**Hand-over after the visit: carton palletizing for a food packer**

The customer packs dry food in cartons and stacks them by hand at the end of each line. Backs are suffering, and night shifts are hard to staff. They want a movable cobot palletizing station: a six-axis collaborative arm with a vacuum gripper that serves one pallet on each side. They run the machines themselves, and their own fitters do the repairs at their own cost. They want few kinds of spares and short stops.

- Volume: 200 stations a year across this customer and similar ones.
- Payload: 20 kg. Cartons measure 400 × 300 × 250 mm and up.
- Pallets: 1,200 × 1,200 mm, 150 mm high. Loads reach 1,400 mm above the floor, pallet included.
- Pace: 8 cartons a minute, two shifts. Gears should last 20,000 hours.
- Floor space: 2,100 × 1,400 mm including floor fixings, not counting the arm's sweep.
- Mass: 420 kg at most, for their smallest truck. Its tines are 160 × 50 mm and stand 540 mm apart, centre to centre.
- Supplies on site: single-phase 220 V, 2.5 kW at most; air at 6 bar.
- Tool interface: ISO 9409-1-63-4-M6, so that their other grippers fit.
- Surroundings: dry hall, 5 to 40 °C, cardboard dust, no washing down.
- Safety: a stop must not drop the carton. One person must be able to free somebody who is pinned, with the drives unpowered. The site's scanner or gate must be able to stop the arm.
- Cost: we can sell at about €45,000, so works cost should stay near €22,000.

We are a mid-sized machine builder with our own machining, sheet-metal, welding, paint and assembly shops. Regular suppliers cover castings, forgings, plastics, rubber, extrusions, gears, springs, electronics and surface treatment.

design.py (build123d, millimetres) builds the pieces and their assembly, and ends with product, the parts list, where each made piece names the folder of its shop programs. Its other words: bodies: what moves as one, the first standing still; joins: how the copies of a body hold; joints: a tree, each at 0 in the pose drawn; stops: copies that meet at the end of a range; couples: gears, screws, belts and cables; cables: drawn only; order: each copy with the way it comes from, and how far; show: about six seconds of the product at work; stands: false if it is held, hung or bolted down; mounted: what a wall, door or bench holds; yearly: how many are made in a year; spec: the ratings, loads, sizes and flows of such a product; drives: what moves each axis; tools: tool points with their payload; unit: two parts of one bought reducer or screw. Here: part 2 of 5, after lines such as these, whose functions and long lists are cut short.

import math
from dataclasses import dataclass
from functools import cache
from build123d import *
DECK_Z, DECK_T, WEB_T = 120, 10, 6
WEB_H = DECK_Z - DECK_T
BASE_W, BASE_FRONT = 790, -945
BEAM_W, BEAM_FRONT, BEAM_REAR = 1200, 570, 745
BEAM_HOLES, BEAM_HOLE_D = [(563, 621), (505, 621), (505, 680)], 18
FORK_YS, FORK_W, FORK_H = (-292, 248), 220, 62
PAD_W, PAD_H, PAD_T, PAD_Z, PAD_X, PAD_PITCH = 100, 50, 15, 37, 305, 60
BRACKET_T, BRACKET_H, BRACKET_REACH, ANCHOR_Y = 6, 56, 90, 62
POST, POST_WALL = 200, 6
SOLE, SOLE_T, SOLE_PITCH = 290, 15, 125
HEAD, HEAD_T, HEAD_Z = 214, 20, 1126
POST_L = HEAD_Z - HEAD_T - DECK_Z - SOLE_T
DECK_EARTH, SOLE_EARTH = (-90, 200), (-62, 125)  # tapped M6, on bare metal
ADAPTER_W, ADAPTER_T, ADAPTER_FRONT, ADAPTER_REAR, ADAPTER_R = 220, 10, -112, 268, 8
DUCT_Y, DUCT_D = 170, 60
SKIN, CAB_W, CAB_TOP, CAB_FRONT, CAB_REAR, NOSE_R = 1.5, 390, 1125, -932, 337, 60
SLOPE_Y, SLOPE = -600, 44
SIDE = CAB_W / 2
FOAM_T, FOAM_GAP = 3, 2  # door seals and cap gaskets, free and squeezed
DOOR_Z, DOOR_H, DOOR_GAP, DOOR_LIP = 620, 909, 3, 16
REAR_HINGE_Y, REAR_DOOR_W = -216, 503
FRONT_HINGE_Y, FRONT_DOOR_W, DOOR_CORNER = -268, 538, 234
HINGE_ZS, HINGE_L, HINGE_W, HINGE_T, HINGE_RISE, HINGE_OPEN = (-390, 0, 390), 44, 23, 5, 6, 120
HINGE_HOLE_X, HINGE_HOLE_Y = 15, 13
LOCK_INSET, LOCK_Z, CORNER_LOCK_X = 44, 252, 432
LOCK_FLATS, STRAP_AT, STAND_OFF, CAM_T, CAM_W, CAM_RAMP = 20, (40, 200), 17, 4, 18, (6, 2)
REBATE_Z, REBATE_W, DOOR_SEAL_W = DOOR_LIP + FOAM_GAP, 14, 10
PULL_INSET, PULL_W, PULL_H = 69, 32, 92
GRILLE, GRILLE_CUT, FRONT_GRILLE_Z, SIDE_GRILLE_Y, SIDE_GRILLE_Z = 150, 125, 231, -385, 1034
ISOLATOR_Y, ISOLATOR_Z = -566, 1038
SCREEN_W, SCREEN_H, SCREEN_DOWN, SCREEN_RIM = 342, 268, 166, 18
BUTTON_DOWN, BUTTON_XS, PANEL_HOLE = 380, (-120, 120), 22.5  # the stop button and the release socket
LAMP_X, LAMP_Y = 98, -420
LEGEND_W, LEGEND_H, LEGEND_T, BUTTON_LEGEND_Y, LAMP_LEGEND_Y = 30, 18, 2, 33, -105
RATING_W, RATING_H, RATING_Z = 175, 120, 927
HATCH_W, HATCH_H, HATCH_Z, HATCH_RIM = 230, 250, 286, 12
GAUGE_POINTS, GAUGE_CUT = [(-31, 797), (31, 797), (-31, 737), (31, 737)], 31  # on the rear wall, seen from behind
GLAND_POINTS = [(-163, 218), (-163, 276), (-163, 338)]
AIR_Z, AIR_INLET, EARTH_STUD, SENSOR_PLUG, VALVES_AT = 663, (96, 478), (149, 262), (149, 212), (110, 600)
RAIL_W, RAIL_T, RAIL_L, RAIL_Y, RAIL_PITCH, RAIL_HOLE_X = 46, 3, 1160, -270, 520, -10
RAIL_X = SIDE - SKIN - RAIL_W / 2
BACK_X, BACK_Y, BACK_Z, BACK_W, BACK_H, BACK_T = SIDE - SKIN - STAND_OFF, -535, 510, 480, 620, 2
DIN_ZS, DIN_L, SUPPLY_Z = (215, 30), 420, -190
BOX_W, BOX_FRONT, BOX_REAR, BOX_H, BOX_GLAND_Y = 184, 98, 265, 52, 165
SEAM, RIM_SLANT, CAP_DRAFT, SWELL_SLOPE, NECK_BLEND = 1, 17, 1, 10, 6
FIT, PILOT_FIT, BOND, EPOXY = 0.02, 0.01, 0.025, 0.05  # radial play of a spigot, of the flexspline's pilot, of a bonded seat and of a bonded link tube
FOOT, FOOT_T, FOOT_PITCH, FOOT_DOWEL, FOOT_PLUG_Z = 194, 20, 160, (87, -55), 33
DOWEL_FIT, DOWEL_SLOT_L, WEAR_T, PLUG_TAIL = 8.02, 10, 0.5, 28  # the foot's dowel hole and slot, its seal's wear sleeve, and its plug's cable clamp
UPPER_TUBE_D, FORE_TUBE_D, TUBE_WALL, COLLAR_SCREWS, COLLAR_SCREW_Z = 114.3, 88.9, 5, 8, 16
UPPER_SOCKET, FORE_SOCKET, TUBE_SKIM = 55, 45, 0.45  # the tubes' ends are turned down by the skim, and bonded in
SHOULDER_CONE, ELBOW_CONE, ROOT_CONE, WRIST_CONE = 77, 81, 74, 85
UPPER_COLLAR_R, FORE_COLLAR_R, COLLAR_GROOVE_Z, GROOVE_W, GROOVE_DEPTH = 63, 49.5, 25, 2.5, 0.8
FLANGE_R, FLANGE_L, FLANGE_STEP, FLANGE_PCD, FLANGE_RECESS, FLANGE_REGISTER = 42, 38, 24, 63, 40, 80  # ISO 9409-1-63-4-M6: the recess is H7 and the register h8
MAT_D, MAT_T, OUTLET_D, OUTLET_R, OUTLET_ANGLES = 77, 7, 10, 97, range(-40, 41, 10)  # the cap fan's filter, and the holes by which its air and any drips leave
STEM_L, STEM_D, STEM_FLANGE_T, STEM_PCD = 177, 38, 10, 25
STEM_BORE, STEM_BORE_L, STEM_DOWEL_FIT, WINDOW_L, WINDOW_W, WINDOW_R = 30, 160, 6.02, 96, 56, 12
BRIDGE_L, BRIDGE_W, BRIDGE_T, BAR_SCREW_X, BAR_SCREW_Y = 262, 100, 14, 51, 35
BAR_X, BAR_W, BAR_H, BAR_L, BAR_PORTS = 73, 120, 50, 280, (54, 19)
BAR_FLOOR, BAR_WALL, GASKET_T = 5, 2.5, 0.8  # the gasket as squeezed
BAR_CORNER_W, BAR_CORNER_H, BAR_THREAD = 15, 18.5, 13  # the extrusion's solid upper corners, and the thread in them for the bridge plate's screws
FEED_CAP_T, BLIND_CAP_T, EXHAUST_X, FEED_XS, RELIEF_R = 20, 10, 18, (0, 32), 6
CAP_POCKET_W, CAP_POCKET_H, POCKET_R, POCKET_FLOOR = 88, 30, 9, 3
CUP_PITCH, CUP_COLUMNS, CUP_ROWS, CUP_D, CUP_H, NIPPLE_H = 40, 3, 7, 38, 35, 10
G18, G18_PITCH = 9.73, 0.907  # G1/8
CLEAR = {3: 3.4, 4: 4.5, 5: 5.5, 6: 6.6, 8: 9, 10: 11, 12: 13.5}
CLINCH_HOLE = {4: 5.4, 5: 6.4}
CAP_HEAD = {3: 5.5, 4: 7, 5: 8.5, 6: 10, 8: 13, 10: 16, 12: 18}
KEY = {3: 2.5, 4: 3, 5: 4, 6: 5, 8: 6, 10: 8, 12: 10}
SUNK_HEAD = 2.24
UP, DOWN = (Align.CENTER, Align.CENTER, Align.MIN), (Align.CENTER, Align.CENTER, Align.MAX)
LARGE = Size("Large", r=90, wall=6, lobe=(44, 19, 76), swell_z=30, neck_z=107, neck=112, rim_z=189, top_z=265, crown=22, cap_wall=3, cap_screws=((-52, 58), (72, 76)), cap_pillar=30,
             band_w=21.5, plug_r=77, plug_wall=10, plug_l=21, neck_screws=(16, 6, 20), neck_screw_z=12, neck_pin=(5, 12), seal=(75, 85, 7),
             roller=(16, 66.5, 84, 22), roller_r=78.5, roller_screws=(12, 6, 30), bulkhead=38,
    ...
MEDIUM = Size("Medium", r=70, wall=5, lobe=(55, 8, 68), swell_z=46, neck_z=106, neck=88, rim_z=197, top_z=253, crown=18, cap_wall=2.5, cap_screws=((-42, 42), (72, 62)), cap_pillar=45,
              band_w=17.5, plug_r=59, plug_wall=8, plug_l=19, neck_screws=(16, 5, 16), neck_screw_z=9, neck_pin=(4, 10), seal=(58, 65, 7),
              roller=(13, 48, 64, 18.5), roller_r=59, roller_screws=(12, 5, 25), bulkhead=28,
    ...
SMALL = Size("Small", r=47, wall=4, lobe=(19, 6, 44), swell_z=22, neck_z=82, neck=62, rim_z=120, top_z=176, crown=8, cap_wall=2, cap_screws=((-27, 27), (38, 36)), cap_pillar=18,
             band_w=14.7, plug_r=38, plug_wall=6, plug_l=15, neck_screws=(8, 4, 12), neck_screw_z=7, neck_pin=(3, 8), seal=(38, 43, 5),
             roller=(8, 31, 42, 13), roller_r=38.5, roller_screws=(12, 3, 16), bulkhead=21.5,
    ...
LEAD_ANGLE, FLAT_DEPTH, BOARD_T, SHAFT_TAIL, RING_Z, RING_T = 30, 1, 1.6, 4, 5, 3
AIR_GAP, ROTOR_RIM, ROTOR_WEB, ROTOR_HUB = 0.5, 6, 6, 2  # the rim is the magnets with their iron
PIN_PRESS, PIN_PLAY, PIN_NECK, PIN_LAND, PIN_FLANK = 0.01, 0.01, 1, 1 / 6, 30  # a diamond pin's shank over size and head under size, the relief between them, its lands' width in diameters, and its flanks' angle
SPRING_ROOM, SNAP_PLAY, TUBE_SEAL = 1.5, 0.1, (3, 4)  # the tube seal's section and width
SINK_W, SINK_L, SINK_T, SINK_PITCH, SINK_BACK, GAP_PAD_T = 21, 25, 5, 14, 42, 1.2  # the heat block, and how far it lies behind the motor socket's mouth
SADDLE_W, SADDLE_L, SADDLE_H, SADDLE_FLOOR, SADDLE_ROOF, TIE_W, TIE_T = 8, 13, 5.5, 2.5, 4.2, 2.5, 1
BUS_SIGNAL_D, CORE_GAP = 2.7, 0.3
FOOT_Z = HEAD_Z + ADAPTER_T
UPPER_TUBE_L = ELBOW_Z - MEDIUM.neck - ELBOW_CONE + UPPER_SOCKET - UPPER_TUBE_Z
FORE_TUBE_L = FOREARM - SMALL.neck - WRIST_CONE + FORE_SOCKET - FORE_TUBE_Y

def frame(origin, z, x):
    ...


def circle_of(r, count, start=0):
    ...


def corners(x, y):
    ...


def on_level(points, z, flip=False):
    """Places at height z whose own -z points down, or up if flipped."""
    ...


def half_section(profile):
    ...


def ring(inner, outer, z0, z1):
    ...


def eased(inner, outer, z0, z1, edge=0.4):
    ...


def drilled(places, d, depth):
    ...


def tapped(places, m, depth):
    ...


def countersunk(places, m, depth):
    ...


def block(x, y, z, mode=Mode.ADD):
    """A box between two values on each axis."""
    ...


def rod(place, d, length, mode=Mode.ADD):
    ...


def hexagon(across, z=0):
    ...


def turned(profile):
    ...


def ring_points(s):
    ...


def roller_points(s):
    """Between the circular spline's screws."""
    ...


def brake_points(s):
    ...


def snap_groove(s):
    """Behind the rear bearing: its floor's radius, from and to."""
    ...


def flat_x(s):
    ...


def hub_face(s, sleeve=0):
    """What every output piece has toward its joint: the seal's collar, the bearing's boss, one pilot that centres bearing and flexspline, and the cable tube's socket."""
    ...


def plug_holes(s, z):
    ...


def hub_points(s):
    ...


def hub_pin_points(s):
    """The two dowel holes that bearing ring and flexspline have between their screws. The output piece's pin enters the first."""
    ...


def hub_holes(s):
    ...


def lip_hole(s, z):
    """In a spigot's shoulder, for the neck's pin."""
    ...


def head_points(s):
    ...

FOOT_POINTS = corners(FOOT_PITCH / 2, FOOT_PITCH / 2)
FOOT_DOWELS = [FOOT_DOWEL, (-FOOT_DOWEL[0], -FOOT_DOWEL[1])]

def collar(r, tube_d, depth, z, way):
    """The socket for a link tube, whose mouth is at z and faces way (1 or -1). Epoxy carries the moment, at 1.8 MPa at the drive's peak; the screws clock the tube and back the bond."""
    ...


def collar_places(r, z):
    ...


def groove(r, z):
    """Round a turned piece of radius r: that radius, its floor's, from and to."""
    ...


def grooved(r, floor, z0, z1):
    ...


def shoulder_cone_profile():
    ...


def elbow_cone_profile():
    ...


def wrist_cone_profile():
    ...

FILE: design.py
def link_cone(s, profile, r, length):
    with BuildPart() as piece:
        revolve(half_section(profile), Axis.Z)
        grooved(*groove(r, length - COLLAR_GROOVE_Z))
        drilled(plug_holes(s, 0), s.neck_screws[1], s.plug_wall + 1)
        drilled(lip_hole(s, 0), s.neck_pin[0] + 2 * FIT, s.plug_lip + 2)
        countersunk(collar_places(r - 0.3, length - COLLAR_SCREW_Z), 5, 8)
    return piece.part


@cache
def make_shoulder_cone():
    return link_cone(LARGE, shoulder_cone_profile(), UPPER_COLLAR_R, SHOULDER_CONE)


@cache
def make_elbow_cone():
    return link_cone(MEDIUM, elbow_cone_profile(), UPPER_COLLAR_R, ELBOW_CONE)


@cache
def make_wrist_cone():
    return link_cone(SMALL, wrist_cone_profile(), FORE_COLLAR_R, WRIST_CONE)


def forearm_root_profile():
    s = MEDIUM
    return [*collar(FORE_COLLAR_R, FORE_TUBE_D, FORE_SOCKET, -ROOT_CONE, -1)[::-1], (FORE_COLLAR_R, -44), (s.r, -16), (s.r, -SEAM, 0.5), *hub_face(s), (s.tube[0], s.hub_seat_z), (FORE_TUBE_D / 2 - TUBE_WALL, s.hub_seat_z)]


ROOT_GROOVE = groove(FORE_COLLAR_R, COLLAR_GROOVE_Z - ROOT_CONE)


@cache
def make_forearm_root():
    with BuildPart() as piece:
        revolve(half_section(forearm_root_profile()), Axis.Z)
        grooved(*ROOT_GROOVE)
        hub_holes(MEDIUM)
        countersunk(collar_places(FORE_COLLAR_R - 0.3, COLLAR_SCREW_Z - ROOT_CONE), 5, 8)
    return piece.part


def tube_holes(d, length, socket):
    return [place for z in (socket - COLLAR_SCREW_Z, length - socket + COLLAR_SCREW_Z) for place in collar_places(d / 2 - TUBE_SKIM, z)]


def link_tube_profile(d, length, socket):
    bore, seat, turned_l = d / 2 - TUBE_WALL, d / 2 - TUBE_SKIM, socket + 0.3
    return [(bore, 0), (seat, 0, 0.8), (seat, turned_l), (d / 2, turned_l), (d / 2, length - turned_l), (seat, length - turned_l), (seat, length, 0.8), (bore, length)]


def link_tube(d, length, socket):
    with BuildPart() as piece:
        revolve(half_section(link_tube_profile(d, length, socket)), Axis.Z)
        drilled(tube_holes(d, length, socket), 5, TUBE_WALL + 1)
    return piece.part


@cache
def make_upper_arm_tube():
    return link_tube(UPPER_TUBE_D, UPPER_TUBE_L, UPPER_SOCKET)


@cache
def make_forearm_tube():
    return link_tube(FORE_TUBE_D, FORE_TUBE_L, FORE_SOCKET)


FLANGE_POINTS, FLANGE_DOWEL = circle_of(FLANGE_PCD / 2, 4, 45), (FLANGE_PCD / 2, 0)
REGISTER_R = FLANGE_REGISTER / 2 - PILOT_FIT
FLANGE_GROOVE = groove(REGISTER_R, -FLANGE_STEP - GROOVE_W / 2)


def tool_flange_profile():
    s = SMALL
    return [(FLANGE_RECESS / 2, -FLANGE_L, 0.5), (REGISTER_R, -FLANGE_L, 0.5), (REGISTER_R, -FLANGE_STEP), (FLANGE_R, -FLANGE_STEP, 0.5), (FLANGE_R, -SEAM, 0.5), *hub_face(s), (s.tube[0], s.hub_seat_z), (FLANGE_RECESS / 2, s.hub_seat_z)]


@cache
def make_tool_flange():
    with BuildPart() as piece:
        revolve(half_section(tool_flange_profile()), Axis.Z)
        grooved(*FLANGE_GROOVE)
        hub_holes(SMALL)
        tapped(on_level(FLANGE_POINTS, -FLANGE_L, flip=True), 6, 13)
        drilled(on_level([FLANGE_DOWEL], -FLANGE_L, flip=True), 6, 10)
    return piece.part


# ================================================================ gripper
STEM_POINTS = circle_of(STEM_PCD / 2, 4, 45)
BRIDGE_POINTS = [(side * BAR_X + x, y) for side in (1, -1) for x, y in corners(BAR_SCREW_X, BAR_SCREW_Y)]
CUP_POINTS = [((i - (CUP_COLUMNS - 1) / 2) * CUP_PITCH, (k - (CUP_ROWS - 1) / 2) * CUP_PITCH) for i in range(CUP_COLUMNS) for k in range(CUP_ROWS)]
BAR_CAP_POINTS = corners(*BAR_PORTS)


def stem_profile():
    spigot = FLANGE_RECESS / 2 - FIT
    return [(0, -STEM_L - 4), (6 - FIT, -STEM_L - 4, 0.5), (6 - FIT, -STEM_L), (STEM_D / 2, -STEM_L, 0.5), (STEM_D / 2, -STEM_FLANGE_T), (39.5, -STEM_FLANGE_T, 0.5), (39.5, 0, 0.5), (spigot, 0), (spigot, 5, 0.5), (0, 5)]


@cache
def make_tool_stem():
    with BuildPart() as piece:
        revolve(half_section(stem_profile()), Axis.Z)
        drilled([Pos(0, 0, 5)], STEM_BORE, STEM_BORE_L)
        drilled(on_level(FLANGE_POINTS, 0), CLEAR[6], STEM_FLANGE_T)
        drilled(on_level([FLANGE_DOWEL], 0), STEM_DOWEL_FIT, STEM_FLANGE_T)
        tapped(on_level(STEM_POINTS, -STEM_L, flip=True), 6, 15)
    return piece.part


@cache
def make_bridge_plate():
    with BuildPart() as piece:
        with BuildSketch():
            RectangleRounded(BRIDGE_L, BRIDGE_W, 5)
            with GridLocations(2 * BAR_X, 1, 2, 1):
                RectangleRounded(WINDOW_L, WINDOW_W, WINDOW_R, mode=Mode.SUBTRACT)
        extrude(amount=-BRIDGE_T)
        drilled([Pos()], 12, BRIDGE_T)
        drilled(on_level(STEM_POINTS + BRIDGE_POINTS, 0), CLEAR[6], BRIDGE_T)
        drilled(on_level(STEM_POINTS, -BRIDGE_T, flip=True), 11, 6.5)
    return piece.part


def bar_section():
    """Outline and vacuum chamber of the extrusion, as (x, z) about its middle: a groove in each side, and corners that take the screws."""
    w, h = BAR_W / 2, BAR_H / 2
    outline = [(w - 1, -h), (w, 1 - h), (w, -2.5), (w - 4, -2.5), (w - 4, 2.5), (w, 2.5), (w, h - 1), (w - 1, h)]
    side, corner, under = w - BAR_WALL, w - BAR_CORNER_W, h - BAR_CORNER_H
    chamber = [(w - 12, BAR_FLOOR - h), (w - 10, 11 - h), (side, 12 - h), (side, -6), (side - 4, -4.5), (side - 4, under), (corner + 3, under), (corner, h - BAR_THREAD), (corner, h - BAR_WALL)]
    return [half + [(-x, z) for x, z in half[::-1]] for half in (outline, chamber)]


def bar_end_places(side):
    return [frame((x, side * BAR_L / 2, z), (0, side, 0), (1, 0, 0)) for x, z in BAR_CAP_POINTS]


@cache
def make_gripper_bar():
    with BuildPart() as piece:
        with BuildSketch(Plane.XZ):
            Polygon(*bar_section()[0], align=None)
            Polygon(*bar_section()[1], align=None, mode=Mode.SUBTRACT)
        extrude(amount=BAR_L / 2, both=True)
        drilled(on_level(CUP_POINTS, -BAR_H / 2, flip=True), G18, BAR_FLOOR + 1)
        tapped(on_level(corners(BAR_SCREW_X, BAR_SCREW_Y), BAR_H / 2), 6, BAR_THREAD)
        tapped(bar_end_places(1) + bar_end_places(-1), 4, 12)
    return piece.part


def end_cap(thickness):
    """z = 0 lies against the bar; y is up. The screws' heads lie in reliefs at the corners."""
    with BuildPart() as piece:
        with BuildSketch():
            RectangleRounded(BAR_W + 2, BAR_H + 2, 3)
        extrude(amount=thickness)
        with BuildSketch(Plane.XY.offset(thickness)):
            with Locations(*corners(BAR_PORTS[0] + RELIEF_R, BAR_PORTS[1] + RELIEF_R)):
                RectangleRounded(4 * RELIEF_R, 4 * RELIEF_R, RELIEF_R)
        extrude(amount=-thickness / 2, mode=Mode.SUBTRACT)
        drilled(on_level(BAR_CAP_POINTS, thickness), CLEAR[4], thickness)
    return piece.part


@cache
def make_blind_cap():
    with BuildPart() as piece:
        add(end_cap(BLIND_CAP_T))
        with BuildSketch():
            RectangleRounded(CAP_POCKET_W, CAP_POCKET_H, POCKET_R)
        extrude(amount=BLIND_CAP_T - POCKET_FLOOR, mode=Mode.SUBTRACT)
    return piece.part


FEED_PLACES = [frame((-x, BAR_H / 2 + 1, FEED_CAP_T / 2), (0, 1, 0), (1, 0, 0)) for x in FEED_XS]
FEED_PASSAGES = [(-FEED_XS[0], 8), (-FEED_XS[1], 8)]
EXHAUSTS, EJECTOR_POINTS = [(EXHAUST_X, 0), (-EXHAUST_X, 0)], [(8, -9), (-8, -9)]


@cache
def make_feed_cap():
    """Leads drive air to the ejector and blow-off air to the chamber, and lets the exhaust out."""
    with BuildPart() as piece:
        add(end_cap(FEED_CAP_T))
        drilled(on_level(EXHAUSTS, FEED_CAP_T), 13, FEED_CAP_T)
        drilled(FEED_PLACES, G18, 9)
        drilled(FEED_PLACES, 8.8, 21)
        drilled(on_level(FEED_PASSAGES, 0, flip=True), 5, FEED_CAP_T / 2)
        tapped(on_level(EJECTOR_POINTS, 0, flip=True), 4, 9)
    return piece.part


@cache
def make_bar_gasket():
    """1 mm sheet, squeezed by a fifth"""
    with BuildPart() as piece:
        with BuildSketch():
            Rectangle(BAR_W, BAR_H)
            Polygon(*bar_section()[1], align=None, mode=Mode.SUBTRACT)
            with Locations(*BAR_CAP_POINTS):
                Circle(CLEAR[4] / 2, mode=Mode.SUBTRACT)
        extrude(amount=1)
    return piece.part


# ================================================================ base and pedestal
def plate(outline, thickness, holes=()):
    """A flat piece on z = 0; holes are (points, diameter)."""
    with BuildPart() as piece:
        extrude(outline, thickness, dir=(0, 0, 1))
        for points, d in holes:
            drilled(on_level(points, thickness), d, thickness)
    return piece.part


def polygon(points):
    return Face(Wire.make_polygon([(x, y, 0) for x, y in points]))


def oblong(x, y, r=0):
    face = polygon([(x[0], y[0]), (x[1], y[0]), (x[1], y[1]), (x[0], y[1])])
    return face.fillet_2d(r, face.vertices()) if r else face


def centred(w, h, r=0):
    return oblong((-w / 2, w / 2), (-h / 2, h / 2), r)


SOLE_POINTS = corners(SOLE_PITCH, SOLE_PITCH) + circle_of(SOLE_PITCH, 4)
RAIL_POINTS = [(RAIL_HOLE_X, k * RAIL_PITCH) for k in (-1, 0, 1)]
RAILS = [Pos(0, RAIL_Y, DECK_Z) * Rot(0, 0, turn) * Pos(RAIL_X, 0) for turn in (0, 180)]
RAIL_SCREWS = [rail * Pos(x, y, RAIL_T) for rail in RAILS for x, y in RAIL_POINTS]
EARTH_SCREWS = [Pos(*DECK_EARTH, DECK_Z), Pos(*SOLE_EARTH, DECK_Z + SOLE_T)]
PAD_POINTS = [(PAD_PITCH / 2, 0), (-PAD_PITCH / 2, 0)]
BRACKET_PADS = [frame((side * PAD_X, y, PAD_Z), (0, way, 0), (-way, 0, 0)) for y, way in ((BASE_FRONT, -1), (BEAM_REAR, 1)) for side in (1, -1)]
END_PADS = [frame((side * BEAM_W / 2, (BEAM_FRONT + BEAM_REAR) / 2, PAD_Z), (side, 0, 0), (0, side, 0)) for side in (1, -1)]
CROSS_YS = [BASE_FRONT + WEB_T / 2] + [y + side * (FORK_W + WEB_T) / 2 for y in FORK_YS for side in (-1, 1)]
SPINE_YS = (CROSS_YS[2] + WEB_T / 2, CROSS_YS[3] - WEB_T / 2)


@cache
def make_deck():
    half = [(BASE_W / 2, BASE_FRONT), (BASE_W / 2, BEAM_FRONT), (BEAM_W / 2, BEAM_FRONT), (BEAM_W / 2, BEAM_REAR)]
    return plate(polygon(half + [(-x, y) for x, y in half[::-1]]), DECK_T,
                 [([(side * x, y) for x, y in BEAM_HOLES for side in (1, -1)], BEAM_HOLE_D), (SOLE_POINTS, 10), ([DECK_EARTH], 6), ([(p.position.X, p.position.Y) for p in RAIL_SCREWS], 8)])


@cache
def make_side_web():
    """x runs along the base; two notches take the fork's tines."""
    outline = oblong((BASE_FRONT, BEAM_FRONT), (0, WEB_H))
    for y in FORK_YS:
        outline -= oblong((y - FORK_W / 2, y + FORK_W / 2), (-10, FORK_H), 5)
    return plate(outline, WEB_T)


@cache
def make_cross_web():
    return plate(oblong((WEB_T - BASE_W / 2, BASE_W / 2 - WEB_T), (0, WEB_H)), WEB_T)


@cache
def make_beam_web():
    return plate(oblong((-BEAM_W / 2, BEAM_W / 2), (0, WEB_H)), WEB_T)


@cache
def make_beam_end():
    return plate(oblong((BEAM_FRONT + WEB_T, BEAM_REAR - WEB_T), (0, WEB_H)), WEB_T)


@cache
def make_spine_web():
    """Stiffens the deck under the pedestal"""
    return plate(oblong(SPINE_YS, (0, WEB_H)), WEB_T)


@cache
def make_bracket_pad():
    return plate(centred(PAD_W, PAD_H, 8), PAD_T, [(PAD_POINTS, 12)])


def strip(path, thickness, radius):
    """The section of a bent sheet whose middle runs through path."""
    ways = [(Vector(*b) - Vector(*a)).normalized() for a, b in zip(path, path[1:])]
    sides, bends = {1: [], -1: []}, []
    for point, before, after in zip(path, ways[:1] + ways, ways + ways[-1:]):
        turn = before.cross(after).Z
        for side in sides:
            sides[side].append(Vector(*point) + (before + after).rotate(Axis.Z, 90) * (side * thickness / 2 / (1 + before.dot(after))))
            bends += [(sides[side][-1], radius + thickness * (side * turn < 0))] * (abs(turn) > 1e-6)
    section = Face(Wire.make_polygon(sides[-1] + sides[1][::-1]))
    for corner, r in bends:
        section = section.fillet_2d(r, section.vertices().sort_by_distance(corner)[:1])
    return section


@cache
def make_floor_bracket():
    """z = 0 lies on the pad; y is up."""
    floor = BRACKET_T / 2 - PAD_Z
    with BuildPart() as piece:
        extrude(Plane.ZY * strip([(BRACKET_T / 2, BRACKET_H - PAD_Z), (BRACKET_T / 2, floor), (BRACKET_REACH, floor)], BRACKET_T, 8), PAD_W / 2, both=True)
        fillet(piece.edges().filter_by(Axis.Y).group_by(Axis.Z)[-1], 18)
        fillet(piece.edges().filter_by(Axis.Z).group_by(Axis.Y)[-1], 8)
        drilled(on_level(PAD_POINTS, BRACKET_T), CLEAR[12], BRACKET_T)
        drilled([frame((0, BRACKET_T - PAD_Z, ANCHOR_Y), (0, 1, 0), (1, 0, 0))], 14, BRACKET_T)  # M12 anchor
    return piece.part


@cache
def make_pedestal_sole():
    return plate(centred(SOLE, SOLE, 12), SOLE_T, [(SOLE_POINTS, CLEAR[10]), ([SOLE_EARTH], 6), ([(0, 0)], 150)])


@cache
def make_pedestal_post():
    return plate(centred(POST, POST, 12) - centred(POST - 2 * POST_WALL, POST - 2 * POST_WALL, 12 - POST_WALL), POST_L)


@cache
def make_pedestal_head():
    return plate(centred(HEAD, HEAD, 10), HEAD_T, [(FOOT_POINTS, 12), (FOOT_DOWELS, 8), ([(0, 0)], 110)])


BOX_Y = (BOX_FRONT + BOX_REAR) / 2
BOX_FLOOR_POINTS = [(side * 62, DUCT_Y + 45) for side in (1, -1)]


@cache
def make_adapter_plate():
    return plate(oblong((-ADAPTER_W / 2, ADAPTER_W / 2), (ADAPTER_FRONT, ADAPTER_REAR), ADAPTER_R), ADAPTER_T, [(FOOT_POINTS, CLEAR[12]), (FOOT_DOWELS, CLEAR[8]), ([(0, DUCT_Y)], DUCT_D), (BOX_FLOOR_POINTS, 5)])


# ================================================================ cabinet
def on_left(y, z):
    return frame((-SIDE, y, z), (-1, 0, 0), (0, -1, 0))


def on_right(y, z):
    return frame((SIDE, y, z), (1, 0, 0), (0, 1, 0))


def on_rear(u, z):
    return frame((-u, CAB_REAR, z), (0, 1, 0), (-1, 0, 0))


def inset(points, by):
    """A counter-clockwise polygon, moved inward."""
    out = []
    for a, b, c in zip(points[-1:] + points, points, points[1:] + points[:1]):
        m, n = ((Vector(*q) - Vector(*p)).normalized().rotate(Axis.Z, 90) for p, q in ((a, b), (b, c)))
        out.append(tuple(Vector(*b) + (m + n) * (by / (1 + m.dot(n))))[:2])
    return out


@dataclass(frozen=True, eq=False)
class Door:
    """x runs from the hinge line to the locks, z out of the cabinet. The outline follows the middle of the gap."""

    name: str
    at: Location
    outline: list
    locks: list

    hinges = [Pos(0, y) for y in HINGE_ZS]
    piece = property(lambda door: "Rear door" if door.outline is REAR_OUTLINE else "Console door")
    pull = property(lambda door: Pos(door.outline[1][0] - PULL_INSET, 0))


def hinge_points(side):
    return [(side * HINGE_HOLE_X, y + way * HINGE_HOLE_Y) for y in HINGE_ZS for way in (1, -1)]


TAN = math.tan(math.radians(SLOPE))
REAR_OUTLINE = [(0, -DOOR_H / 2), (REAR_DOOR_W, -DOOR_H / 2), (REAR_DOOR_W, DOOR_H / 2), (0, DOOR_H / 2)]
FRONT_OUTLINE = [(0, -DOOR_H / 2), (FRONT_DOOR_W, -DOOR_H / 2), (FRONT_DOOR_W, DOOR_H / 2 - DOOR_CORNER * TAN), (FRONT_DOOR_W - DOOR_CORNER, DOOR_H / 2), (0, DOOR_H / 2)]
REAR_LOCKS = [Pos(REAR_DOOR_W - LOCK_INSET, way * LOCK_Z) for way in (1, -1)]
CORNER_LOCK = Pos(CORNER_LOCK_X, DOOR_H / 2 - (CORNER_LOCK_X - FRONT_DOOR_W + DOOR_CORNER) * TAN - LOCK_INSET * math.hypot(1, TAN)) * Rot(0, 0, 90 - SLOPE)
DOORS = [
    Door("left door", frame((-SIDE, REAR_HINGE_Y, DOOR_Z), (-1, 0, 0), (0, 1, 0)), REAR_OUTLINE, REAR_LOCKS),
    Door("right door", frame((SIDE, REAR_HINGE_Y, DOOR_Z), (1, 0, 0), (0, 1, 0)), REAR_OUTLINE, REAR_LOCKS),
    Door("console door", on_left(FRONT_HINGE_Y, DOOR_Z), FRONT_OUTLINE, [CORNER_LOCK, Pos(FRONT_DOOR_W - LOCK_INSET, -LOCK_Z)]),
]
CONSOLE = Pos(0, SLOPE_Y, CAB_TOP) * Rot(SLOPE, 0, 0)
SCREEN_AT, BUTTONS = CONSOLE * Pos(0, -SCREEN_DOWN), [CONSOLE * Pos(x, -BUTTON_DOWN) for x in BUTTON_XS]
SCREEN_POINTS = corners(SCREEN_W / 2 - 9, SCREEN_H / 2 - 40)
LAMPS = [Pos(side * LAMP_X, LAMP_Y, CAB_TOP) for side in (1, -1)]
LEGENDS = [at * Pos(0, BUTTON_LEGEND_Y) for at in BUTTONS[1:]] + [at * Pos(0, LAMP_LEGEND_Y) for at in LAMPS]
GRILLES = [frame((0, CAB_FRONT, FRONT_GRILLE_Z), (0, -1, 0), (1, 0, 0)), on_right(SIDE_GRILLE_Y, SIDE_GRILLE_Z)]
ISOLATOR_AT = on_right(ISOLATOR_Y, ISOLATOR_Z)
CABINET = Pos(0, 0, DECK_Z)


def window(place, outline, depth=SKIN):
    extrude(place * Pos(0, 0, 0.5) * outline, depth + 1, dir=-place.z_axis.direction, mode=Mode.SUBTRACT)


@cache
def make_cabinet_shell():
    """Both sides and the rounded nose, from one sheet; it stands on z = 0."""
    down = CABINET.inverse()
    with BuildPart() as form:
        extrude(oblong((-SIDE, SIDE), (CAB_FRONT, CAB_REAR)), CAB_TOP - SKIN - DECK_Z, dir=(0, 0, 1))
        fillet(form.edges().filter_by(Axis.Z).group_by(Axis.Y)[0], NOSE_R)
        split(bisect_by=Plane(down * CONSOLE).offset(-SKIN), keep=Keep.BOTTOM)
        fillet(form.edges().filter_by(Axis.X).group_by(Axis.Z)[-1].sort_by(Axis.Y)[0], 2 * SKIN)
    with BuildPart() as piece:
        for wall in [f for f in form.faces() if abs(f.normal_at().Z) < 1e-6 and f.normal_at().Y < 0.99]:
            add(Solid.thicken(wall, -SKIN))
        for door in DOORS:
            window(down * door.at, polygon(inset(door.outline, -DOOR_GAP / 2)))
            drilled([down * door.at * Pos(x, y) for x, y in hinge_points(-1)], CLINCH_HOLE[5], SKIN)
        for grille in GRILLES:
            window(down * grille, centred(GRILLE_CUT, GRILLE_CUT))
        window(down * ISOLATOR_AT, Face(Wire.make_circle(PANEL_HOLE / 2)) + oblong((-1.6, 1.6), (0, 12.85)))  # IEC 60947-5-1 hole with its key notch
    return piece.part


@cache
def make_cabinet_top():
    """The top and the sloping console; the origin is where their outer faces would meet."""
    back, slope = 2 * SKIN * math.tan(math.radians(SLOPE / 2)), Rot(SLOPE, 0, 0)
    stretch = math.hypot(1, TAN)
    nose = (CAB_FRONT - SLOPE_Y) * stretch - SKIN * TAN
    with BuildPart() as piece:
        extrude(oblong((-SIDE, SIDE), (back, CAB_REAR - SLOPE_Y)), SKIN, dir=(0, 0, -1))
        revolve(Pos(0, back) * Rot(90, 0, 0) * oblong((-SIDE, SIDE), (-SKIN, 0)), Axis((0, back, -2 * SKIN), (1, 0, 0)), SLOPE)
        with BuildSketch(Plane(slope)):
            add(oblong((-SIDE, SIDE), (nose + NOSE_R * stretch, -back)))
            add(oblong((NOSE_R - SIDE, SIDE - NOSE_R), (nose, -back)))
            with Locations((SIDE - NOSE_R, nose + NOSE_R * stretch), (NOSE_R - SIDE, nose + NOSE_R * stretch)):
                Ellipse(NOSE_R, NOSE_R * stretch)
        extrude(amount=-SKIN)
        screen = slope * Pos(0, -SCREEN_DOWN)
        window(screen, centred(SCREEN_W - 2 * SCREEN_RIM, SCREEN_H - 2 * SCREEN_RIM, 2))
        drilled([screen * Pos(x, y) for x, y in SCREEN_POINTS], CLEAR[4], SKIN)
        drilled([slope * Pos(x, -BUTTON_DOWN) for x in BUTTON_XS] + on_level([(side * LAMP_X, LAMP_Y - SLOPE_Y) for side in (1, -1)], 0), PANEL_HOLE, SKIN)
        window(Pos(0, -SLOPE_Y), centred(HEAD + 4, HEAD + 4, 5))
        drilled([Pos(0, DUCT_Y - SLOPE_Y)], DUCT_D + 6, SKIN)
    return piece.part


def around(centre, points):
    return [(centre[0] + x, centre[1] + y) for x, y in points]


HATCH_POINTS = corners(HATCH_W / 2 - HATCH_RIM, HATCH_H / 2 - HATCH_RIM)
RATING_POINTS = corners(RATING_W / 2 - 6, RATING_H / 2 - 6)
AIR_POINTS, VALVE_POINTS, VALVE_XS = [(17, 25), (-17, 25)], [(0, 32), (0, -32)], (-17, 17)
VALVES = on_rear(*VALVES_AT) * Pos(0, 0, -STAND_OFF)
STRAP_Y, STRAP_Z = (REAR_HINGE_Y + FRONT_HINGE_Y) / 2, DOOR_Z + STRAP_AT[1]
STRAP_POSTS = [on_left(STRAP_Y, STRAP_Z), on_right(STRAP_Y, STRAP_Z)]


@cache
def make_rear_wall():
    """Seen from behind, y up from the floor; spare openings are knock-outs that hang on small tabs."""
    with BuildPart() as piece:
        with BuildSketch():
            add(oblong((SKIN - SIDE, SIDE - SKIN), (DECK_Z, CAB_TOP - SKIN)))
            with Locations((0, HATCH_Z)):
                RectangleRounded(HATCH_W - 4 * HATCH_RIM, HATCH_H - 4 * HATCH_RIM, 5, mode=Mode.SUBTRACT)
            with Locations(*GAUGE_POINTS):
                Rectangle(GAUGE_CUT, GAUGE_CUT, mode=Mode.SUBTRACT)
            with Locations(*GAUGE_POINTS[1:]):
                Rectangle(GAUGE_CUT - 2 * SKIN, GAUGE_CUT - 2 * SKIN)
                Rectangle(GAUGE_CUT + 1, 2)
            with Locations(*GLAND_POINTS[1:]):
                Circle(13, mode=Mode.SUBTRACT)
                Circle(13 - SKIN)
                Rectangle(27, 2)
        extrude(amount=-SKIN)
        for points, d in (([GLAND_POINTS[0]], 20.5), ([AIR_INLET], 20.5), ([SENSOR_PLUG], 12.3), ([EARTH_STUD], CLEAR[6]), (around((0, HATCH_Z), HATCH_POINTS), CLINCH_HOLE[4]), (around((0, RATING_Z), RATING_POINTS), 2.3),
                          (around((0, AIR_Z), AIR_POINTS), CLEAR[4])):
            drilled(on_level(points, 0), d, SKIN)
    return piece.part


@cache
def make_service_cover():
    return plate(centred(HATCH_W, HATCH_H, 4), SKIN, [(HATCH_POINTS, CLEAR[4])])


@cache
def make_rating_plate():
    return plate(centred(RATING_W, RATING_H, 3), 0.8, [(RATING_POINTS, 3.2)])


@cache
def make_floor_rail():
    return plate(centred(RAIL_W, RAIL_L), RAIL_T, [(RAIL_POINTS, CLEAR[8])])


def tray(outline, depth):
    """A sheet whose outer face is z = 0, with a flange folded down along each edge."""
    flat = inset(outline, 2 * SKIN)
    flange = strip([(0, -SKIN / 2), (1.5 * SKIN + 1, -SKIN / 2), (1.5 * SKIN + 1, -depth)], SKIN, SKIN)
    with BuildPart() as piece:
        extrude(polygon(flat), SKIN, dir=(0, 0, -1))
        for a, b in zip(flat, flat[1:] + flat[:1]):
            along = (Vector(*b) - Vector(*a)).normalized()
            out = along.rotate(Axis.Z, -90)
            extrude(Plane(Vector(*a) - out, x_dir=out, z_dir=-along) * flange, math.dist(a, b), dir=along)
    return piece.part


def door_leaf(door):
    with BuildPart() as piece:
        add(tray(inset(door.outline, DOOR_GAP / 2), DOOR_LIP))
        drilled(on_level(hinge_points(1), 0), CLINCH_HOLE[5], SKIN)
        for lock in door.locks:
            window(lock, (Face(Wire.make_circle(PANEL_HOLE / 2)) & centred(30, LOCK_FLATS + 0.2)).faces()[0])
        window(door.pull, centred(PULL_W, PULL_H))
    return piece.part


@cache
def make_rear_door():
    return door_leaf(DOORS[0])


@cache
def make_console_door():
    return door_leaf(DOORS[2])


def border(outline, outer, inner):
    """The strip between two insets of an outline."""
    return polygon(inset(outline, outer)) - polygon(inset(outline, inner))


def door_frame(door):
    """The rebate behind an opening: the door shuts on a seal on its front, the cams turn behind it, and its rim stiffens the posts"""
    with BuildPart() as piece:
        add(Pos(0, 0, -REBATE_Z - SKIN) * tray(inset(door.outline, -DOOR_GAP / 2 - SKIN - 0.5), REBATE_Z).mirror(Plane.XY))
        window(Pos(0, 0, -REBATE_Z), polygon(inset(door.outline, REBATE_W)))
    return piece.part


@cache
def make_rear_door_frame():
    return door_frame(DOORS[0])


@cache
def make_console_door_frame():
    return door_frame(DOORS[2])


BACK = frame((BACK_X, BACK_Y, BACK_Z), (-1, 0, 0), (0, -1, 0))
BACK_POINTS = corners(BACK_W / 2 - 15, BACK_H / 2 - 15)
DIN_POINTS = [(x, y) for y in DIN_ZS for x in (DIN_L / 2 - 8, 0, 8 - DIN_L / 2)]
SUPPLY_AT, SUPPLY_POINTS = (50, SUPPLY_Z), corners(118, 81)

RESISTOR_AT, RESISTOR_POINTS = (-160, SUPPLY_Z), [(0, 70), (0, -70)]
UNIT_POINTS = around(SUPPLY_AT, SUPPLY_POINTS) + around(RESISTOR_AT, RESISTOR_POINTS)


@cache
def make_backplate():
    return plate(centred(BACK_W, BACK_H, 5), BACK_T, [(BACK_POINTS, CLEAR[6]), (DIN_POINTS, CLINCH_HOLE[4]), (UNIT_POINTS, CLEAR[4])])


BOX = Pos(0, BOX_Y, FOOT_Z + BOX_H)
BOX_L = BOX_REAR - BOX_FRONT
BOX_SCREWS = [frame((side * BOX_W / 2, y, -BOX_H / 2), (side, 0, 0), (0, side, 0)) for side in (1, -1) for y in (30, 60)]
BOX_GLAND = frame((BOX_W / 2, BOX_GLAND_Y - BOX_Y - 20, -BOX_H / 2 - 1), (1, 0, 0), (0, 1, 0))


@cache
def make_junction_cover():
    with BuildPart() as piece:
        add(tray(corners(BOX_W / 2, BOX_L / 2), BOX_H))
        drilled(BOX_SCREWS, CLEAR[4], SKIN)
        drilled([BOX_GLAND], 25.5, SKIN)
        window(frame((0, -BOX_L / 2, -BOX_H), (0, -1, 0), (1, 0, 0)), centred(28, 2 * FOOT_PLUG_Z + 25, 6))
    return piece.part


@cache
def make_junction_bracket():
    x, floor = BOX_W / 2 - SKIN - 1, 1 - BOX_H
    with BuildPart() as piece:
        extrude(Plane.XZ.offset(-75) * strip([(-x, -12), (-x, floor), (x, floor), (x, -12)], 2, 2), 54, dir=(0, -1, 0))
        drilled([place * Pos(0, 0, -SKIN) for place in BOX_SCREWS], CLINCH_HOLE[4], 2)
        drilled(on_level(around((0, -BOX_Y), BOX_FLOOR_POINTS), floor + 1), CLEAR[5], 2)
    return piece.part


# ================================================================ standard parts
def shank(m, length):
    tip = min(0.12 * m, 0.6)
    return [(0, -length), (m / 2 - tip, -length), (m / 2, tip - length)]


def socket_screw(profile, key, top, depth):
    with BuildPart() as piece:
        revolve(half_section(profile), Axis.Z)
        extrude(hexagon(key, top), depth, dir=(0, 0, -1), mode=Mode.SUBTRACT)
    return piece.part


@cache
def cap_screw(m, length):
    return socket_screw([*shank(m, length), (m / 2, 0), (CAP_HEAD[m] / 2, 0), (CAP_HEAD[m] / 2, m, 0.1 * m), (0, m)], KEY[m], m, 0.55 * m)


@cache
def sunk_screw(m, length):
    head = m * SUNK_HEAD / 2
    return socket_screw([*shank(m, length), (m / 2, m / 2 - head), (head, 0), (0, 0)], KEY.get(m - 1, 2), 0, 0.44 * m)


@cache
def pan_screw(m, length, pointed=False):
    """Cross recess; pointed ones cut their own thread."""
    r, h = (0.95 * m, 0.83 * m) if pointed else ({3: 2.8, 4: 4}[m], {3: 2.4, 4: 3.1}[m])
    tip = [(0, -length), (0.1 * m, -length), (m / 2, 0.8 * m - length)] if pointed else shank(m, length)
    with BuildPart() as piece:
        revolve(half_section([*tip, (m / 2, 0), (r, 0), (r, 0.5 * h), (0.6 * r, h), (0, h)]), Axis.Z)
        for x, y in ((0.5, 0.1), (0.1, 0.5)):
            block((-x * m, x * m), (-y * m, y * m), (0.45 * h, h), Mode.SUBTRACT)
    return piece.part


@cache
def nut(m, across, height):
    with BuildPart() as piece:
        extrude(hexagon(across), height, dir=(0, 0, 1))
        rod(Pos(), m, height, Mode.SUBTRACT)
    return piece.part


@cache
def washer(bore, outside, thickness):
    return turned(ring(bore / 2, outside / 2, 0, thickness))


@cache
def set_screw(m, length):
    return socket_screw([*shank(m, length), (m / 2, 0), (0, 0)], m / 2, 0, m / 3)


@cache
def stand_off():
    return turned([(0, 0), (10, 0), (10, 2), (6, 2), (6, STAND_OFF, 0.5), (3, STAND_OFF), (3, 3), (0, 3)])


@cache
def dowel(d, length):
    return turned([(0, 0), (d / 2, 0, d / 10), (d / 2, length, d / 10), (0, length)])


@cache
def diamond_pin(s):
    """Its round shank is pressed in, and clamp ring and nut ring shut it in with 0.5 of end play. Its head bears on two lands, which leave the hole 0.09 each way along x"""
    (_, d, length), root = s.hub_pins, s.hub_pin_shank
    r, shank_r, land = (d - PIN_PLAY) / 2, (d + PIN_PRESS) / 2, PIN_LAND * d / 2
    flank = land + r * math.tan(math.radians(PIN_FLANK))
    with BuildPart() as piece:
        revolve(half_section([(0, 0), (shank_r, 0, d / 10), (shank_r, root - PIN_NECK), (0.4 * d, root - PIN_NECK), (0.4 * d, root), (r, root), (r, length, d / 10), (0, length)]), Axis.Z)
        with BuildSketch(Plane.XY.offset(root)):
            Circle(d)
            Polygon((flank, 0), (land, r), (-land, r), (-flank, 0), (-land, -r), (land, -r), align=None, mode=Mode.SUBTRACT)
        extrude(amount=length - root, mode=Mode.SUBTRACT)
    return piece.part


@cache
def clinch_nut(m, outside):
    return turned([(m / 2, -0.9), (CLINCH_HOLE[m] / 2, -0.9), (CLINCH_HOLE[m] / 2, 0), (outside / 2, 0), (outside / 2, 2), (m / 2, 2)])


def pillar_depth(length):
    return min(length - 1, 8)


@cache
def pillar(m, length, stud):
    with BuildPart() as piece:
        extrude(hexagon({3: 5.5, 4: 8}[m]), length, dir=(0, 0, 1))
        revolve(half_section([*shank(m, stud), (m / 2, 0), (0, 0)]), Axis.Z)
        drilled([Pos(0, 0, length)], m, pillar_depth(length))
    return piece.part


@cache
def ball_ring(bore, outside, width, outer):
    land, row, mid = bore + 0.35 * (outside - bore) + 0.1 * outer, 0.3 * (outside - bore), width / 2
    seat = outside if outer else bore
    return turned([(seat, 0, 0.3), (land, 0), (land, mid - row), (land + row, mid), (land, mid + row), (land, width), (seat, width, 0.3)])


# ================================================================ joints: bought units
def tail_ball(s):
    return s.tube[1], s.tail_r, s.carrier_t


@cache
def stator(s):
    bore, outer, turns = s.stator
    z0, z1 = s.stack_z, s.stack_z + s.stack
    return turned([(bore, z0), (bore + 3, z0), (bore + 3, z0 - turns, 2), (outer - 3, z0 - turns, 2), (outer - 3, z0), (outer, z0, 0.4), (outer, z1, 0.4), (outer - 3, z1), (outer - 3, z1 + turns, 2), (bore + 3, z1 + turns, 2), (bore + 3, z1), (bore, z1)])


@cache
def rotor(s):
    """Magnets on a steel rim; in the large and the medium motor a web joins the rim to the hub."""
    outer, z0, z1 = s.stator[0] - AIR_GAP, s.stack_z, s.stack_z + s.stack
    with BuildPart() as piece:
        revolve(half_section(eased(s.rotor_r, outer, z0, z1)), Axis.Z)
        for span in () if s is SMALL else ((z0, (z0 + z1 - ROTOR_WEB) / 2), ((z0 + z1 + ROTOR_WEB) / 2, z1)):
            revolve(half_section(ring(s.rotor_r + ROTOR_HUB, outer - ROTOR_RIM, *span)), Axis.Z, mode=Mode.SUBTRACT)
    return piece.part


@cache
def circular_spline(s):
    cup, pilot, outer, _ = s.spline
    with BuildPart() as piece:
        revolve(half_section([(cup + 0.2, s.spline_z - 3), (pilot - 0.01, s.spline_z - 3, 0.3), (pilot - 0.01, s.spline_z), (outer, s.spline_z, 0.4), (outer, s.case_z, 0.4), (pilot - 0.01, s.case_z), (pilot - 0.01, s.case_z + 3, 0.4), (cup + 0.2, s.case_z + 3)]), Axis.Z)
        drilled(on_level(ring_points(s), s.case_z), CLEAR[s.ring_screws[1]], s.spline[3])
    return piece.part


@cache
def flexspline(s):
    cup, z, boss = s.spline[0], s.bulkhead_z, s.boss_r
    with BuildPart() as piece:
        revolve(half_section([(s.roller[0], z, 0.3), (boss, z), (boss, z + 1), (cup, z + 1, 1), (cup, s.case_z), (cup - 0.8, s.case_z), (cup - 0.8, z + 1.8, 0.6), (boss, z + 1.8), (boss, s.nut_z), (s.roller[0], s.nut_z)]), Axis.Z)
        drilled(on_level(hub_points(s), s.nut_z), CLEAR[s.hub_screws[1]], s.boss_t)
        drilled(on_level(hub_pin_points(s), s.nut_z), s.hub_pins[1] + 2 * PILOT_FIT, s.boss_t)
    return piece.part


def keyed(s, profile, z):
    """A turned part whose bore has the rotor shaft's flat between two heights."""
    with BuildPart() as piece:
        revolve(half_section(profile), Axis.Z)
        with BuildSketch(Plane.XY.offset(z[0])):
            Circle(s.nose_r + 0.5)
            split(bisect_by=Plane.YZ.offset(flat_x(s) + BOND))
        extrude(amount=z[1] - z[0])
    return piece.part


def tube_seal(s):
    """Between wave generator and cable tube: it keeps the grease out of the hollow shaft."""
    return s.tube[2], s.tube[2] + TUBE_SEAL[0], TUBE_SEAL[1]


def tube_seal_z(s):
    return s.spline_z - TUBE_SEAL[1]


@cache
def wave_generator(s):
    cam, neck, z0, z1 = s.spline[0] - 1, s.nose_r + 4, s.spline_z + 1, s.case_z + 2
    seat, mouth, rib = tube_seal(s)[1], tube_seal_z(s), s.tube[2] + 1.5
    return keyed(s, [(s.nose_r, z0), (rib, z0), (rib, s.spline_z), (seat, s.spline_z), (seat, mouth, 0.4), (neck, mouth, 0.5), (neck, z0), (cam, z0, 0.5), (cam, s.case_z - 0.5, 0.5), (neck, s.case_z - 0.5), (neck, z1), (s.nose_r, z1, 0.4)],
                 (z0, s.case_z + 0.5))


@cache
def roller_outer(s):
    """Its screws' heads lie in a step."""
    bore, outer, step = s.roller[1] + 0.3, s.roller[2] - 0.01, s.roller_r - CAP_HEAD[s.roller_screws[1]] / 2 - 0.5
    with BuildPart() as piece:
        revolve(half_section([(bore, s.roller_z, 0.5), (step, s.roller_z, 0.5), (step, s.roller_head_z), (outer, s.roller_head_z, 0.4), (outer, s.bulkhead_z, 0.5), (bore, s.bulkhead_z, 0.5)]), Axis.Z)
        drilled(on_level(roller_points(s), s.bulkhead_z), CLEAR[s.roller_screws[1]], s.roller[3])
    return piece.part


@cache
def roller_inner(s):
    with BuildPart() as piece:
        revolve(half_section(eased(s.roller[0], s.roller[1], s.roller_z, s.bulkhead_z, 0.5)), Axis.Z)
        drilled(on_level(hub_points(s), s.bulkhead_z), CLEAR[s.hub_screws[1]], s.roller[3])
        drilled(on_level(hub_pin_points(s), s.bulkhead_z), s.hub_pins[1] + 2 * PILOT_FIT, s.roller[3])
    return piece.part


@cache
def lip_seal(shaft, seat, width):
    mid = (shaft + seat) / 2
    return turned([(shaft + 0.8, 0), (seat + 0.05, 0, 0.4), (seat + 0.05, width, 0.4), (mid + 0.8, width), (mid + 0.8, 1.5), (mid - 0.5, 1.5), (mid - 0.5, width - 1), (shaft + 0.6, width - 1), (shaft - 0.1, width - 2), (shaft + 0.8, width - 3)])


@cache
def o_ring(s):
    """Round a pilot of the circular spline; its rebate squeezes it by a quarter."""
    with BuildPart() as piece:
        Torus(s.spline[1] + s.o_ring[0] / 2, s.o_ring[0] / 2)
    return piece.part


@cache
def wear_sleeve():
    track, _, top = LARGE.seal
    bore = track - WEAR_T - 0.04
    return turned([(bore, -SEAM, 0.3), (track, -SEAM), (track, top, 0.3), (bore, top)])


def sleeve_end_z(s):
    return s.board_z + BOARD_T + 1


@cache
def cable_sleeve(s):
    """Lines the tube and the board's hole."""
    bore, z = s.tube[0], s.hub_head_z
    return turned([(bore - 0.5, z - 1, 0.3), (bore + 2, z - 1), (bore + 2, z), (bore - 0.05, z), (bore - 0.05, sleeve_end_z(s)), (bore - 0.5, sleeve_end_z(s), 0.2)])


@cache
def tie_saddle():
    """The cables lie across it, along x."""
    with BuildPart() as piece:
        Box(SADDLE_W, SADDLE_L, SADDLE_H, align=UP)
        block((-TIE_W / 2 - 0.2, TIE_W / 2 + 0.2), (-SADDLE_L, SADDLE_L), (SADDLE_FLOOR, SADDLE_ROOF), Mode.SUBTRACT)
        block((-SADDLE_W, SADDLE_W), (-3.4, 3.4), (SADDLE_FLOOR, SADDLE_H), Mode.SUBTRACT)
        countersunk([Pos(0, 0, SADDLE_FLOOR)], 3, SADDLE_FLOOR)
    return piece.part


@cache
def cable_tie(s):
    """Through a saddle and round the three cables that feed a joint of this size."""
    side, top = s.wire_d + BUS_SIGNAL_D / 2 + CORE_GAP, SADDLE_H + max(s.wire_d, BUS_SIGNAL_D)
    half = [(SADDLE_L / 2, SADDLE_ROOF), (SADDLE_L / 2, SADDLE_H), (side, top - 1), (side - 1, top)]
    loop = half + [(-y, z) for y, z in half[::-1]]
    with BuildPart() as piece:
        with BuildSketch(Plane.YZ):
            Polygon(*loop, align=None)
            offset(amount=TIE_T)
            Polygon(*loop, align=None, mode=Mode.SUBTRACT)
        extrude(amount=TIE_W / 2, both=True)
        block((-2.3, 2.3), (-2, 2), (top + TIE_T / 2, top + 4))
    return piece.part


@cache
def wave_spring(s):
    return turned(ring(s.ball[1] - 2.8, s.ball[1] - 0.4, s.front_ball_z - SPRING_ROOM, s.front_ball_z))


@cache
def snap_ring(s):
    floor, z, _ = snap_groove(s)
    with BuildPart() as piece:
        revolve(half_section(ring(floor, floor + s.snap[2], z, z + s.snap[1])), Axis.Z)
        block((0, s.r), (-1, 1), (z, s.journal_z), Mode.SUBTRACT)
    return piece.part


def brake_watts(s):
    return round(s.brake[2] / 6)


def brake_head_z(s):
    return s.brake_z + s.brake_screw - s.shield_t


@cache
def brake_body(s):
    disc, _, outer, _ = s.brake
    z, bore = s.brake_z, s.nose_r + 4
    with BuildPart() as piece:
        revolve(half_section([(bore, z), (outer, z, 0.5), (outer, s.tail_z, 0.5), (bore, s.tail_z), (bore, s.tail_z - 2.8), (disc + 0.5, s.tail_z - 2.8), (disc + 0.5, s.tail_z - 6.2), (bore, s.tail_z - 6.2)]), Axis.Z)
        places = on_level(brake_points(s), s.tail_z)
        drilled(places, CLEAR[s.small_screw], s.brake[3])
        drilled(places, CAP_HEAD[s.small_screw] + 0.5, s.tail_z - brake_head_z(s))
    return piece.part


@cache
def brake_disc(s):
    z0, z1, neck = s.tail_z - 10, s.tail_z - 3, s.nose_r + 3
    return keyed(s, [(s.nose_r, z0), (neck, z0), (neck, z1 - 3), (s.brake[0], z1 - 3), (s.brake[0], z1), (s.nose_r, z1)], (z0, z1))


def ring_top(s):
    return s.tail_z + RING_Z + RING_T


@cache
def motor_ring(s):
    z0, z1 = s.tail_z + 0.5, s.tail_z + SHAFT_TAIL
    return keyed(s, [(s.nose_r, z0), (s.nose_r + 6, z0), (s.nose_r + 6, ring_top(s)), (s.nose_r + 2, ring_top(s)), (s.nose_r + 2, z1), (s.nose_r, z1)], (z0, z1))


@cache
def output_ring(s):
    return turned(eased(s.tube[1] + BOND, s.nose_r + 1, s.tail_z + RING_Z, ring_top(s)))


@cache
def encoder_head(s):
    z = ring_top(s) + 0.5
    with BuildPart() as piece:
        revolve(half_section(ring(s.tube[1] + 1, s.nose_r + 15, z, z + BOARD_T)), Axis.Z)
        for place in on_level(head_points(s), z):
            rod(place, 6, s.carrier_z - z)
        drilled(on_level(head_points(s), s.carrier_z), 3, s.carrier_z - z)
    return piece.part


@cache
def seam_band(s):
    """Drawn as it sits; free, it is 3 % smaller"""
    return turned(ring(s.band_r - 0.1, s.r - 1, 0.1, s.band_w - 0.3))


@cache
def fan(size, thickness, pitch):
    with BuildPart() as piece:
        extrude(centred(size, size, 4), thickness, dir=(0, 0, 1))
        rod(Pos(), size - 4, thickness, Mode.SUBTRACT)
        rod(Pos(), 0.4 * size, thickness - 1)
        with PolarLocations(0.32 * size, 7), Locations(Pos(0, 0, thickness / 2) * Rot(35, 0, 0)):
            Box(0.28 * size, 0.7 * thickness, 1)
        for turn in (0, 90):
            with Locations(Rot(0, 0, turn)):
                Box(size - 2, 4, 2, align=UP)
        drilled(on_level(corners(pitch / 2, pitch / 2), thickness), 4.4, thickness)
    return piece.part


@cache
def filter_mat():
    """Fills the guard over the fan."""
    return turned(ring(0, MAT_D / 2, 0, MAT_T))


@cache
def thermal_pad():
    """The board squeezes it by a sixth."""
    return plate(centred(SINK_W, SINK_L), GAP_PAD_T)


# ================================================================ cabinet and gripper: bought units
@cache
def legend_plate():
    return plate(centred(LEGEND_W, LEGEND_H), LEGEND_T)


@cache
def hinge_leaf(moving):
    side, knuckle = (1 if moving else -1), HINGE_RISE - 1
    spans = [(-10, 10)] if moving else [(-HINGE_L / 2, -10.2), (10.2, HINGE_L / 2)]
    along = lambda y: frame((0, y, HINGE_RISE), (0, 1, 0), (1, 0, 0))
    with BuildPart() as piece:
        extrude(oblong(sorted((side * (knuckle + 0.5), side * HINGE_W)), (-HINGE_L / 2, HINGE_L / 2), 2), HINGE_T, dir=(0, 0, 1))
        for y0, y1 in spans:
            rod(along(y0), 2 * knuckle, y1 - y0)
            block((side * 2, side * 8), (y0, y1), (1, HINGE_T))
        if moving:
            rod(along(-10), 4.1, 20, Mode.SUBTRACT)
        else:
            rod(along(-12), 4, 24)
            with Locations(Pos(0, 0, HINGE_RISE) * Rot(0, -HINGE_OPEN, 0)):
                add(Pos(knuckle + 0.5, -5, HINGE_T - HINGE_RISE) * Solid.make_box(4, 10, 2))
            extrude(Plane.XZ * polygon([(-9, HINGE_T), (-5.6, HINGE_T), (-5.6, 9), (-3.6, 10.3), (-5.6, 13.7), (-9, 11)]), 5, both=True)
        countersunk(on_level([(side * HINGE_HOLE_X, way * HINGE_HOLE_Y) for way in (1, -1)], HINGE_T), 5, HINGE_T)
    return piece.part


@cache
def lock_body():
    with BuildPart() as piece:
        revolve(half_section([(7.1, -REBATE_Z - 1), (11, -REBATE_Z - 1), (11, -SKIN - 3), (14, -SKIN - 3), (14, -SKIN), (11, -SKIN), (11, 4), (8.1, 4), (8.1, -6), (7.1, -6)]), Axis.Z)
        for side in (1, -1):
            block((-11, 11), (side * LOCK_FLATS / 2, side * 12), (-SKIN, 4), Mode.SUBTRACT)
    return piece.part


@cache
def lock_cam():
    z = -REBATE_Z - SKIN
    with BuildPart() as piece:
        revolve(half_section([(0, z), (7, z), (7, -5.9), (8, -5.9), (8, -2), (0, -2)]), Axis.Z)
        extrude(oblong((-10, LOCK_INSET - 2), (-CAM_W / 2, CAM_W / 2), 5).moved(Pos(0, 0, z)), CAM_T, dir=(0, 0, -1))
        for edge in (CAM_W / 2, -CAM_W / 2):  # ramps that draw the door onto its seal
            ramp = polygon([(edge, z), (edge - math.copysign(CAM_RAMP[0], edge), z), (edge, z - CAM_RAMP[1])])
            extrude(Plane.YZ.offset(14) * ramp, LOCK_INSET, dir=(1, 0, 0), mode=Mode.SUBTRACT)
        extrude(polygon(circle_of(5, 3)).moved(Pos(0, 0, -2)), 5, dir=(0, 0, 1))
    return piece.part


@cache
def lock_bezel():
    return turned([(11, 0), (14.5, 0), (14.5, 4, 1.5), (11, 4)])


@cache
def door_seal(door):
    return plate(border(door.outline, 0, DOOR_SEAL_W).faces()[0], FOAM_T)


def barbs(w, h, length):
    """Catches behind the sheet, on both upright sides of a cut-out."""
    for side in (1, -1):
        extrude(Plane.XZ * polygon([(side * (w / 2 - 0.6), -SKIN), (side * (w / 2 + 0.5), -SKIN), (side * (w / 2 - 0.6), -SKIN - 5)]), length / 2, both=True)


@cache
def door_pull():
    with BuildPart() as piece:
        extrude(centred(PULL_W + 5, PULL_H + 5, 2), 1.5, dir=(0, 0, 1))
        extrude(centred(PULL_W - 0.4, PULL_H - 0.4), 15, dir=(0, 0, -1))
        barbs(PULL_W, PULL_H, 12)
        extrude(centred(PULL_W - 3, PULL_H - 3).moved(Pos(0, 0, 1.5)), 15, dir=(0, 0, -1), mode=Mode.SUBTRACT)
    return piece.part
